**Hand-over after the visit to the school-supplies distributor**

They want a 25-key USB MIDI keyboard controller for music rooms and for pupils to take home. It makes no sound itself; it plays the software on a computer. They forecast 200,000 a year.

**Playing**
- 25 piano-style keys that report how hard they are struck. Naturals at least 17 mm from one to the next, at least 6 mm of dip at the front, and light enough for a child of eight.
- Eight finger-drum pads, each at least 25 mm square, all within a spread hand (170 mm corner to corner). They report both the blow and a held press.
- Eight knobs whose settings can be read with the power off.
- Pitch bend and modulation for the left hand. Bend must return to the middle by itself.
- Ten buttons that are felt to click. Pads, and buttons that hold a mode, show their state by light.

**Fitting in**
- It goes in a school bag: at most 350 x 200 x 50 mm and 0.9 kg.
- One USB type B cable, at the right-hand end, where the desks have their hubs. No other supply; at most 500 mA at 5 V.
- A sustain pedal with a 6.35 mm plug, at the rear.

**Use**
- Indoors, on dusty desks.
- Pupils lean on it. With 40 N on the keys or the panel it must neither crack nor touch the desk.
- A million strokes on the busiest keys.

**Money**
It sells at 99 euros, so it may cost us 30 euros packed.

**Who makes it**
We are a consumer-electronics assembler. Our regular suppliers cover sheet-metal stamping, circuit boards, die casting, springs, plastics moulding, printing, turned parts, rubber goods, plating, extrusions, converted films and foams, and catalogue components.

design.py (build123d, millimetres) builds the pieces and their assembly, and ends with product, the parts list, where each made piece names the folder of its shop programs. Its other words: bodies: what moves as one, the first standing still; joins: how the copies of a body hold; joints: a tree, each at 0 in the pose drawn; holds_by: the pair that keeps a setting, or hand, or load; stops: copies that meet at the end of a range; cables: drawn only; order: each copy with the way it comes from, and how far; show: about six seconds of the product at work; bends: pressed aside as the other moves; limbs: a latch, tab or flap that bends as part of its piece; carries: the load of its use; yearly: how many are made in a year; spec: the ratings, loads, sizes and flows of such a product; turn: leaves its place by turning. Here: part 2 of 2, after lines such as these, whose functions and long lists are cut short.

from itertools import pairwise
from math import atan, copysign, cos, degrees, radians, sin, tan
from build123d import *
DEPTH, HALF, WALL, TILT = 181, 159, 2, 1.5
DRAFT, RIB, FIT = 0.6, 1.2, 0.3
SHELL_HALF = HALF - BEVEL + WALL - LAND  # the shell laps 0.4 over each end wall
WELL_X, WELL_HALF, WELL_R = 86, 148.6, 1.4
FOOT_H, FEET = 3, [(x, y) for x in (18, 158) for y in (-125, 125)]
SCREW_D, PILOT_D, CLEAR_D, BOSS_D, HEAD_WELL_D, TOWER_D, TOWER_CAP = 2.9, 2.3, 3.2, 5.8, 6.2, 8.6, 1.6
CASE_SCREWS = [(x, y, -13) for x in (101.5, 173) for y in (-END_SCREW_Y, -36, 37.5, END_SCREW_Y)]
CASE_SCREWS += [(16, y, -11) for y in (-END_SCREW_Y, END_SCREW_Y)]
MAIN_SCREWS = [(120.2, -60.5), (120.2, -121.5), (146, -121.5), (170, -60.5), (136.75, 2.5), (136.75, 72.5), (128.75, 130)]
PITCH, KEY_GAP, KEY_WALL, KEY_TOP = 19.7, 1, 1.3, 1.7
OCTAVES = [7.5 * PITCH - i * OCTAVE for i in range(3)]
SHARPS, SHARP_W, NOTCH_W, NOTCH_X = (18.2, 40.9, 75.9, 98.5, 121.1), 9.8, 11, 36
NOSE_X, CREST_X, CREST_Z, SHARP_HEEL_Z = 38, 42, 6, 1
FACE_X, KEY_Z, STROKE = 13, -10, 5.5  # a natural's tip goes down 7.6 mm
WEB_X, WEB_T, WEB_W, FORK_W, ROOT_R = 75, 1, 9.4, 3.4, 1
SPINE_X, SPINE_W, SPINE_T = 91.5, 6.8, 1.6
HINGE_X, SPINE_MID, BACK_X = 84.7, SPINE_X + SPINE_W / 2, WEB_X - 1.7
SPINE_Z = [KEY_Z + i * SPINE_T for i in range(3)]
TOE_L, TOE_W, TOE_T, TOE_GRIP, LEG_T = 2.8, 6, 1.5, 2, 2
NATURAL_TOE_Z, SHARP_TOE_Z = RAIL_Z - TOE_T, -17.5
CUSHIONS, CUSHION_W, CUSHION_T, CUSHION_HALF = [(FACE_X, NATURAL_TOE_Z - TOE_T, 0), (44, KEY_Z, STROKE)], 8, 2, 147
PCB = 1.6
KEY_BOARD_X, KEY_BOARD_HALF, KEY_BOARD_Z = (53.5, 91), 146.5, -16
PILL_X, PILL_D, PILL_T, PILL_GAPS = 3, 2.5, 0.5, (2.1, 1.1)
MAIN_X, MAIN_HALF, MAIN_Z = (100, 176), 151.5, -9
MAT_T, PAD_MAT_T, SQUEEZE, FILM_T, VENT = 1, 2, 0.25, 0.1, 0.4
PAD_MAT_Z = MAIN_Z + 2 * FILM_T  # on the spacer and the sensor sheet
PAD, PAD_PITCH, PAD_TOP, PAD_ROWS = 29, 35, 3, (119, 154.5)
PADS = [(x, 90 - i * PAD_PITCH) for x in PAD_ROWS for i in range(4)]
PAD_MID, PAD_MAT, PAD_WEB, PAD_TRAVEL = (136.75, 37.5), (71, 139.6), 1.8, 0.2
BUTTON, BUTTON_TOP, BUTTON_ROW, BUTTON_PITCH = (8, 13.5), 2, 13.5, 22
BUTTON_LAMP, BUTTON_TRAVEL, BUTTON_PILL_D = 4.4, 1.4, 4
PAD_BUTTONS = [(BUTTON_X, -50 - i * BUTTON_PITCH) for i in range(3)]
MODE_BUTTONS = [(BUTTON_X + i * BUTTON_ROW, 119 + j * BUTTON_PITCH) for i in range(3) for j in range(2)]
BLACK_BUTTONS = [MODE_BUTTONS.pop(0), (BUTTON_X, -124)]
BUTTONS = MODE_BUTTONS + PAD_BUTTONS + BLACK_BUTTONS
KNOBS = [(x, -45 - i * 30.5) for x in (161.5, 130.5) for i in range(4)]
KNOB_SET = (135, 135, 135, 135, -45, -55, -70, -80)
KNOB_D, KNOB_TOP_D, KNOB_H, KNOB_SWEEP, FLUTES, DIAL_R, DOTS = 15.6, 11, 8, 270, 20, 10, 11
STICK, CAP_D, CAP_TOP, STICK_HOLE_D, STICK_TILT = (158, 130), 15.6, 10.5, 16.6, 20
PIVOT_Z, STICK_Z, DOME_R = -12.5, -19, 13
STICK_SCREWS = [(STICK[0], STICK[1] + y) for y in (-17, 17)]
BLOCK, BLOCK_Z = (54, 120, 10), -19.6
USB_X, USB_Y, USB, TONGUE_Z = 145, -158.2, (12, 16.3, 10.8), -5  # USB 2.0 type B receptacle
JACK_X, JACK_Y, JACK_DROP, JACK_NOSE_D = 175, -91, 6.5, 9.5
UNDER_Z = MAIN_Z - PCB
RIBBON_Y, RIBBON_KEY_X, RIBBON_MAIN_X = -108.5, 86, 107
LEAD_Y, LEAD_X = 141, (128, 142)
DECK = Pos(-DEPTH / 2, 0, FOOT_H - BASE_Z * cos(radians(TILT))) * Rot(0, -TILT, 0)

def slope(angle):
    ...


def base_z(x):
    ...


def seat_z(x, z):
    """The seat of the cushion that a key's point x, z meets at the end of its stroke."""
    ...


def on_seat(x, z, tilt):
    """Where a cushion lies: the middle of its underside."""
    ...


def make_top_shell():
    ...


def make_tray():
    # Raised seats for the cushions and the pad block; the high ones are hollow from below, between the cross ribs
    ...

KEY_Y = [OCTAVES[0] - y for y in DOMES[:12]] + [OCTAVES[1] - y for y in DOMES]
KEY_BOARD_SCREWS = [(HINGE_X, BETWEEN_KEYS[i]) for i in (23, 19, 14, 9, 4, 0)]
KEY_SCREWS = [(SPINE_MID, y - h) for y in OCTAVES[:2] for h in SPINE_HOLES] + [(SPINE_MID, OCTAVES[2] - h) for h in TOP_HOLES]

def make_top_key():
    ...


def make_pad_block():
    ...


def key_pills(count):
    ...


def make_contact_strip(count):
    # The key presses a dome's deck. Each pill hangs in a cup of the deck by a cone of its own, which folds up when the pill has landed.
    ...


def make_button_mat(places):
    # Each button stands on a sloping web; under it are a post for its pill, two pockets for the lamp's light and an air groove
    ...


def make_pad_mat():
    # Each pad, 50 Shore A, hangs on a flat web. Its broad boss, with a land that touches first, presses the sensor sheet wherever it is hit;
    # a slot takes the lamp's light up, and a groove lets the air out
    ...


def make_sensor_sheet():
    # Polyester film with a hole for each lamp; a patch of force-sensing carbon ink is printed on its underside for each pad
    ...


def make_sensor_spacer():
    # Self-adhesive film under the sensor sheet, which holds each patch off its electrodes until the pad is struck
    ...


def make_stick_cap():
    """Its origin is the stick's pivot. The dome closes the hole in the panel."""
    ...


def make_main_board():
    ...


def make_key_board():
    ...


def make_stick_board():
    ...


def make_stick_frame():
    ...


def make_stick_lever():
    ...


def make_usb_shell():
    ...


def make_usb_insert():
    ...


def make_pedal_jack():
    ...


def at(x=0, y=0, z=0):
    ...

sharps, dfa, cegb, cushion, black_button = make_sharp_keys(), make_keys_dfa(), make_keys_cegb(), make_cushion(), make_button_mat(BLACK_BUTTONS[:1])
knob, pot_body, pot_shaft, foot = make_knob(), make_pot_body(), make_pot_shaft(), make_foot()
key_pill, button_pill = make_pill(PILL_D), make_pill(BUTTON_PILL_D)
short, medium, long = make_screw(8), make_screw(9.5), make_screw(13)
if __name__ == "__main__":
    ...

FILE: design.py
    assembly = Compound(children=[
        at() * make_tray(),  # Tray-1
        at() * make_top_shell(),  # Top shell-1
        *[at(y=y) * sharps for y in OCTAVES[:2]],  # Sharp keys
        *[at(y=y) * dfa for y in OCTAVES[:2]],  # Keys DFA
        *[at(y=y) * cegb for y in OCTAVES[:2]],  # Keys CEGB
        at(y=OCTAVES[2]) * make_top_key(),  # Top key-1
        *[DECK * on_seat(*c) * cushion for c in CUSHIONS],  # Cushion
        at(z=KEY_BOARD_Z - PCB) * make_key_board(),  # Key board-1
        at(0, OCTAVES[0], KEY_BOARD_Z) * make_contact_strip(12),  # Low contact strip-1
        at(0, OCTAVES[1], KEY_BOARD_Z) * make_contact_strip(13),  # High contact strip-1
        *[at(0, y, KEY_BOARD_Z) * Pos(p) * key_pill for y, count in zip(OCTAVES, (12, 13)) for p in key_pills(count)],  # Key pill
        at(z=UNDER_Z) * make_main_board(),  # Main board-1
        at(*PAD_MID, BLOCK_Z) * make_pad_block(),  # Pad block-1
        at(*PAD_MID, MAIN_Z) * make_sensor_spacer(),  # Sensor spacer-1
        at(*PAD_MID, MAIN_Z + FILM_T) * make_sensor_sheet(),  # Sensor sheet-1
        at(*PAD_MID, PAD_MAT_Z) * make_pad_mat(),  # Pad mat-1
        at(*MODE_BUTTONS[0], MAIN_Z) * make_button_mat(MODE_BUTTONS),  # Mode button mat-1
        at(*PAD_BUTTONS[0], MAIN_Z) * make_button_mat(PAD_BUTTONS),  # Bank button mat-1
        *[at(*p, MAIN_Z) * black_button for p in BLACK_BUTTONS],  # Unlit button
        *[at(*p, MAIN_Z + BUTTON_TRAVEL) * button_pill for p in BUTTONS],  # Button pill
        *[at(*p, MAIN_Z) * pot_body for p in KNOBS],  # Potentiometer
        *[at(*p) * Rot(Z=a) * pot_shaft for p, a in zip(KNOBS, KNOB_SET)],  # Potentiometer shaft
        *[at(*p) * Rot(Z=a) * knob for p, a in zip(KNOBS, KNOB_SET)],  # Knob
        at(z=STICK_Z - PCB) * make_stick_board(),  # Stick board-1
        at(*STICK, STICK_Z) * make_stick_frame(),  # Stick module-1
        at(*STICK, PIVOT_Z) * make_stick_lever(),  # Stick lever-1
        at(*STICK, PIVOT_Z) * make_stick_cap(),  # Stick cap-1
        at(USB_X, USB_Y, UNDER_Z) * make_usb_shell(),  # USB socket-1
        at(USB_X, USB_Y, UNDER_Z) * make_usb_insert(),  # USB insulator-1
        at(JACK_X, JACK_Y, UNDER_Z) * make_pedal_jack(),  # Pedal jack-1
        *[at(x, y, z - TOWER_CAP) * Rot(X=180) * medium for x, y, z in CASE_SCREWS],  # Case screw
        *[at(*p, UNDER_Z) * Rot(X=180) * short for p in MAIN_SCREWS],  # Main board screw
        *[at(*p, STICK_Z - PCB) * Rot(X=180) * short for p in STICK_SCREWS],  # Stick screw
        *[at(*p, KEY_BOARD_Z) * medium for p in KEY_BOARD_SCREWS],  # Key board screw
        *[at(x, y, KEY_Z + SPINE_T * (3 if y > OCTAVES[2] else 1)) * long for x, y in KEY_SCREWS],  # Key screw
        *[at(x, y, base_z(x)) * Rot(Y=TILT) * foot for x, y in FEET],  # Foot
    ])


def spot(x, y, z):
    return tuple(at(x, y, z).position)


def way(x, y, z):
    return tuple(at(x, y, z).position - DECK.position)

def copies(name, count):
    return [f"{name}-{i + 1}" for i in range(count)]


def made(name, material, finish):
    return {name: {"folder": name.lower().replace(" ", "_"), "material": material, "finish": finish}}


UP, DOWN, SINK = way(0, 0, 1), way(0, 0, -1), 0.6
POT, STICK_UNIT, SOCKET = "9 mm rotary potentiometer 10k linear, 270 degrees, 6 mm flatted shaft", "self-centring two-axis thumbstick module 2 x 10k", "USB 2.0 type B socket, right-angle, through-hole"
COMBS = [("Sharp keys", SPINE_Z[0], [(f"{n} sharp", s, NOTCH_W) for n, s in zip("CDFGA", SHARPS)]),
         ("Keys DFA", SPINE_Z[1], [("CDEFGAB"[n], (n + 0.5) * PITCH, PITCH) for n in (1, 3, 5)]),
         ("Keys CEGB", SPINE_Z[2], [("CDEFGAB"[n], (n + 0.5) * PITCH, PITCH) for n in (0, 2, 4, 6)])]
KEYS = [(f"{note} {i + 1}", f"{name}-{i + 1}", z, y, w, i) for name, z, notes in COMBS for note, y, w in notes for i in range(2)]
KEYS += [("C 3", "Top key-1", KEY_Z, PITCH / 2, PITCH, 2)]
CHORD = ("C 1", "G 1", "C 2", "D sharp 2", "G 2", "A sharp 2")
BACK, FORTH = (1, 0, 0), (-1, 0, 0)
# The flat cable is 200 long, so that the top can lie open behind the tray; it folds up under the knobs
RIBBON_RUN = [(RIBBON_KEY_X - 1.5, KEY_BOARD_Z - PCB - 0.6, BACK), (92, -18.6, BACK), (114, -25, BACK), (154, -26.2, BACK), (154, -22.4, FORTH),
              (122, -22, FORTH), (122, -18.2, BACK), (154, -18.4, BACK), (154, -14.6, FORTH), (122, -14, FORTH),
              (RIBBON_MAIN_X + 5, UNDER_Z - 0.8, FORTH), (RIBBON_MAIN_X - 1.5, UNDER_Z - 0.6, FORTH)]
LEAD_RUN = [(LEAD_X[0] - 2, UNDER_Z - 0.6, BACK), (LEAD_X[0] + 3, UNDER_Z - 1.5, BACK), (LEAD_X[1] - 3, STICK_Z + 1.5, BACK), (LEAD_X[1] + 2, STICK_Z + 0.6, BACK)]
STRIPS = ["Low contact strip-1", "High contact strip-1", "High contact strip-1"]
KEY_PILLS, BUTTON_PILLS = copies("Key pill", 2 * len(KEY_Y)), copies("Button pill", len(BUTTONS))
PILLS = {STRIPS[0]: KEY_PILLS[:24], STRIPS[1]: KEY_PILLS[24:], "Mode button mat-1": BUTTON_PILLS[:5], "Bank button mat-1": BUTTON_PILLS[5:8],
         "Unlit button-1": BUTTON_PILLS[8:9], "Unlit button-2": BUTTON_PILLS[9:]}


def put(names, side=UP, travel=30):
    return {"put": [names] if isinstance(names, str) else names, "from": side, "travel": travel}


def hook_in(name, count, level, x, z, tilt=6):
    """A comb's toes, which start at x and z, go under their catches with its rear raised; then its spine comes down on the pins."""
    return {"put": copies(name, count), "turn": {"at": spot(x - TOE_L + TOE_GRIP, 0, level), "axis": [0, -1, 0], "angle": tilt},
            "path": [way(TOE_GRIP + 0.1 - (level - z) * slope(tilt), 0, 0), way(0, 0, 30)]}


def core(d, finish, y, run):
    return {"d": d, "finish": finish, "through": [["case", spot(x, y, z), way(*ahead)] for x, z, ahead in run]}


def sinks(name, mat, place, origin, size=BUTTON, travel=BUTTON_TRAVEL):
    x, y, a, b = place[0] - origin[0], place[1] - origin[1], size[0] / 2 + FIT, size[1] / 2 + FIT
    pill = [BUTTON_PILLS[BUTTONS.index(place)]] if place in BUTTONS else []
    return {"name": name, "of": mat, "with": pill, "box": [[x - a, y - b, 0.1], [x + a, y + b, 13]],
            "at": spot(place[0] + travel / slope(SINK), place[1], MAIN_Z + 1.6), "axis": [0, -1, 0], "range": [0, SINK]}


product = {
    "name": "25-key USB MIDI controller",
    "yearly": 200000,
    "pieces": {
        **made("Tray", "ABS", "#242426 plastic"),
        **made("Top shell", "ABS", "#2b2c2e plastic"),
        **made("Sharp keys", "ABS", "#0c0c0e plastic"),
        **made("Keys DFA", "ABS", "#161618 plastic"),
        **made("Keys CEGB", "ABS", "#161618 plastic"),
        **made("Top key", "ABS", "#161618 plastic"),
        **made("Cushion", "felt", "black felt"),
        **made("Key board", "FR4", "green"),
        **made("Low contact strip", "silicone", "#b4b4b0 plastic"),
        **made("High contact strip", "silicone", "#b4b4b0 plastic"),
        **made("Main board", "FR4", "green"),
        **made("Pad block", "foam", "black foam"),
        **made("Sensor spacer", "PET", "#d8d4c8 plastic"),
        **made("Sensor sheet", "PET", "#303032 paint"),
        **made("Pad mat", "silicone", "#4c5156 plastic"),
        **made("Mode button mat", "silicone", "#85898d plastic"),
        **made("Bank button mat", "silicone", "#85898d plastic"),
        **made("Unlit button", "silicone", "#1c1c1e plastic"),
        **made("Knob", "ABS", "chrome"),
        **made("Stick board", "FR4", "green"),
        **made("Stick cap", "ABS", "#121214 plastic"),
        **{name: {"bought": f"conductive carbon rubber contact pill {d} x {PILL_T}, under 100 ohms", "finish": "black rubber", "material": "silicone"}
           for name, d in (("Key pill", PILL_D), ("Button pill", BUTTON_PILL_D))},
        "Potentiometer": {"bought": POT, "finish": "zinc steel", "grams": 2},
        "Potentiometer shaft": {"bought": POT, "finish": "black plastic", "material": "acetal (POM)", "grams": 0.5},
        "Stick module": {"bought": STICK_UNIT, "finish": "black plastic", "material": "PBT-GF30", "grams": 5},
        "Stick lever": {"bought": STICK_UNIT, "finish": "zinc steel", "grams": 1},
        "USB socket": {"bought": SOCKET, "finish": "nickel", "grams": 3},
        "USB insulator": {"bought": SOCKET, "finish": "black plastic", "grams": 1},
        "Pedal jack": {"bought": "6.35 mm two-pole switched jack socket, PCB mount", "finish": "black plastic", "grams": 5},
        **{name: {"bought": "TAPPING 2.9x9.5", "finish": "blackened steel"} for name in ("Case screw", "Key board screw")},
        **{name: {"bought": "TAPPING 2.9x8", "finish": "blackened steel"} for name in ("Main board screw", "Stick screw")},
        "Key screw": {"bought": "TAPPING 2.9x13", "finish": "blackened steel"},
        "Foot": {"bought": "FOOT 10x3"},
    },
    "bodies": {"case": ["Tray-1"], "stick": ["Stick lever-1", "Stick cap-1"],
               **{f"knob {i}": [f"Potentiometer shaft-{i}", f"Knob-{i}"] for i in range(1, 9)}},
    "joins": [*[[c, "Tray-1", "glue"] for c in copies("Foot", 4) + copies("Cushion", 2) + ["Pad block-1"]],
              *[[c, "Key board-1", "snap"] for c in STRIPS[:2]], ["Sensor spacer-1", "Sensor sheet-1", "glue"],
              *[[mat, pill, "overmould"] for mat, pills in PILLS.items() for pill in pills],
              *[[c, "Main board-1", "solder"] for c in copies("Potentiometer", 8) + ["USB socket-1", "Pedal jack-1"]],
              *[[f"Knob-{i}", f"Potentiometer shaft-{i}", "press"] for i in range(1, 9)],
              ["Stick module-1", "Stick board-1", "solder"], ["Stick cap-1", "Stick lever-1", "press"]],
    "joints": [*[{"name": f"knob {i}", "type": "hinge", "on": "case", "moves": f"knob {i}", "at": spot(*p, 0), "axis": UP,
                  "range": [-KNOB_SWEEP / 2 - a, KNOB_SWEEP / 2 - a], "holds_by": [f"Potentiometer-{i}", f"Potentiometer shaft-{i}"]}
                 for i, (p, a) in enumerate(zip(KNOBS, KNOB_SET), 1)],
               {"name": "stick", "type": "ball", "on": "case", "moves": "stick", "at": spot(*STICK, PIVOT_Z), "axis": UP,
                "range": {"tilt": [-STICK_TILT, STICK_TILT], "lean": [-STICK_TILT, STICK_TILT]}, "holds_by": "hand"}],

    "limbs": [*[{"name": name, "of": copy, "box": [[0, -y - w / 2, -25], [WELL_X + 1, -y + w / 2, 10]], "axis": [0, -1, 0], "range": [0, STROKE],
                 "at": spot(HINGE_X, OCTAVES[i] - y, z + SPINE_T - WEB_T / 2)} for name, copy, z, y, w, i in KEYS],
              *[sinks(f"pad {i + 1}", "Pad mat-1", p, PAD_MID, (PAD, PAD), PAD_TRAVEL) for i, p in enumerate(PADS)],
              *[sinks(f"mode button {i + 1}", "Mode button mat-1", p, MODE_BUTTONS[0]) for i, p in enumerate(MODE_BUTTONS)],
              *[sinks(f"bank button {i + 1}", "Bank button mat-1", p, PAD_BUTTONS[0]) for i, p in enumerate(PAD_BUTTONS)],
              *[sinks(f"unlit button {i + 1}", f"Unlit button-{i + 1}", p, p) for i, p in enumerate(BLACK_BUTTONS)]],
    "bends": [[STRIPS[i], name] for name, *_, i in KEYS],
    "stops": [{"joint": name, "at": STROKE, "between": [name, "Cushion-2" if "sharp" in name else "Cushion-1"]} for name, *_ in KEYS],
    "cables": [*[core(0.9, "white plastic", RIBBON_Y + i - 6.5, RIBBON_RUN) for i in range(14)],
               *[core(0.8, f"{colour} plastic", LEAD_Y + 1.5 - i, LEAD_RUN) for i, colour in enumerate(("red", "yellow", "white", "black"))]],
    "order": [
        {"put": ["Tray-1"]},
        put(copies("Cushion", 2) + ["Pad block-1"]),
        *[{"group": mat, "steps": [{"put": pills}, put(mat)]} for mat, pills in PILLS.items()],
        {"group": "contacts", "steps": [{"put": ["Key board-1"]}, put(f"@{STRIPS[0]}"), put(f"@{STRIPS[1]}")]},
        put("@contacts"), put(copies("Key board screw", 6)),
        hook_in("Sharp keys", 2, SPINE_Z[0], NOSE_X, SHARP_TOE_Z),
        *[hook_in(*c, FACE_X, NATURAL_TOE_Z) for c in (("Keys DFA", 2, SPINE_Z[1]), ("Keys CEGB", 2, SPINE_Z[2]), ("Top key", 1, KEY_Z))],
        put(copies("Key screw", len(KEY_SCREWS))),
        {"group": "main", "steps": [{"put": ["Main board-1"]}, *[put([f"Potentiometer-{i}", f"Potentiometer shaft-{i}"]) for i in range(1, 9)],
                                    put(["USB socket-1", "USB insulator-1"], DOWN), put("Pedal jack-1", DOWN)]},
        {"group": "thumbstick", "steps": [{"put": ["Stick board-1"]}, put(["Stick module-1", "Stick lever-1"]), put("Stick cap-1")]},
        {"group": "sensor", "steps": [{"put": ["Sensor sheet-1"]}, put("Sensor spacer-1", DOWN)]},
        {"group": "top", "steps": [{"put": ["Top shell-1"]}, put("Pad mat-1", DOWN), *[put(f"@{mat}", DOWN) for mat in list(PILLS)[2:]],
                                   put("@sensor", DOWN), put("@main", DOWN, 40), put(copies("Main board screw", 7), DOWN),
                                   put("@thumbstick", DOWN, 40), put(copies("Stick screw", 2), DOWN)]},
        # The top is set on the right end wall with its left end raised, and swung down: the USB socket swings into its window
        {"put": ["@top"], "turn": {"at": spot(USB_X, -SHELL_HALF, -WALL), "axis": way(1, 0, 0), "angle": 10}, "path": [way(0, 0, 45)]},
        put(copies("Case screw", len(CASE_SCREWS)), DOWN), put(copies("Knob", 8)), put(copies("Foot", 4), (0, 0, -1)),
    ],
    "show": [{"light": True, "seconds": 0.4},
             {"move": {"C 2": STROKE}, "seconds": 0.3},
             {"move": {"C 2": 0, "D sharp 2": STROKE}, "seconds": 0.3},
             {"move": {"D sharp 2": 0, "G 2": STROKE}, "seconds": 0.3},
             {"move": {"G 2": 0, "C 3": STROKE}, "seconds": 0.3},
             {"move": {"C 3": 0, "pad 4": SINK, "bank button 3": SINK}, "seconds": 0.3},
             {"move": {"pad 4": 0, "bank button 3": 0, **{key: STROKE for key in CHORD}}, "seconds": 0.4},
             {"move": {"knob 4": -240, "knob 8": 180, "knob 3": -120}, "seconds": 1.3},
             {"move": {"stick.tilt": STICK_TILT}, "seconds": 0.4},
             {"move": {"stick.tilt": 0, "stick.lean": STICK_TILT}, "seconds": 0.4},
             {"move": {"stick.lean": -STICK_TILT}, "seconds": 0.5},
             {"move": {"stick.lean": 0, "knob 4": 0, "knob 8": 0, "knob 3": 0, **{key: 0 for key in CHORD}}, "seconds": 1.1}],
    "carries": [{"on": ["Top shell-1"], "newtons": 50}],
    "spec": {"size": [DEPTH, 2 * HALF, 44], "grams": 750, "volts": 5, "watts": 0.6,
             "loads": [{"on": "Tray-1", "newtons": 50, "way": [0, 0, -1], "at": spot(FACE_X + CUSHION_W / 2, PITCH / 2, seat_z(*CUSHIONS[0][:2]))}]},
}
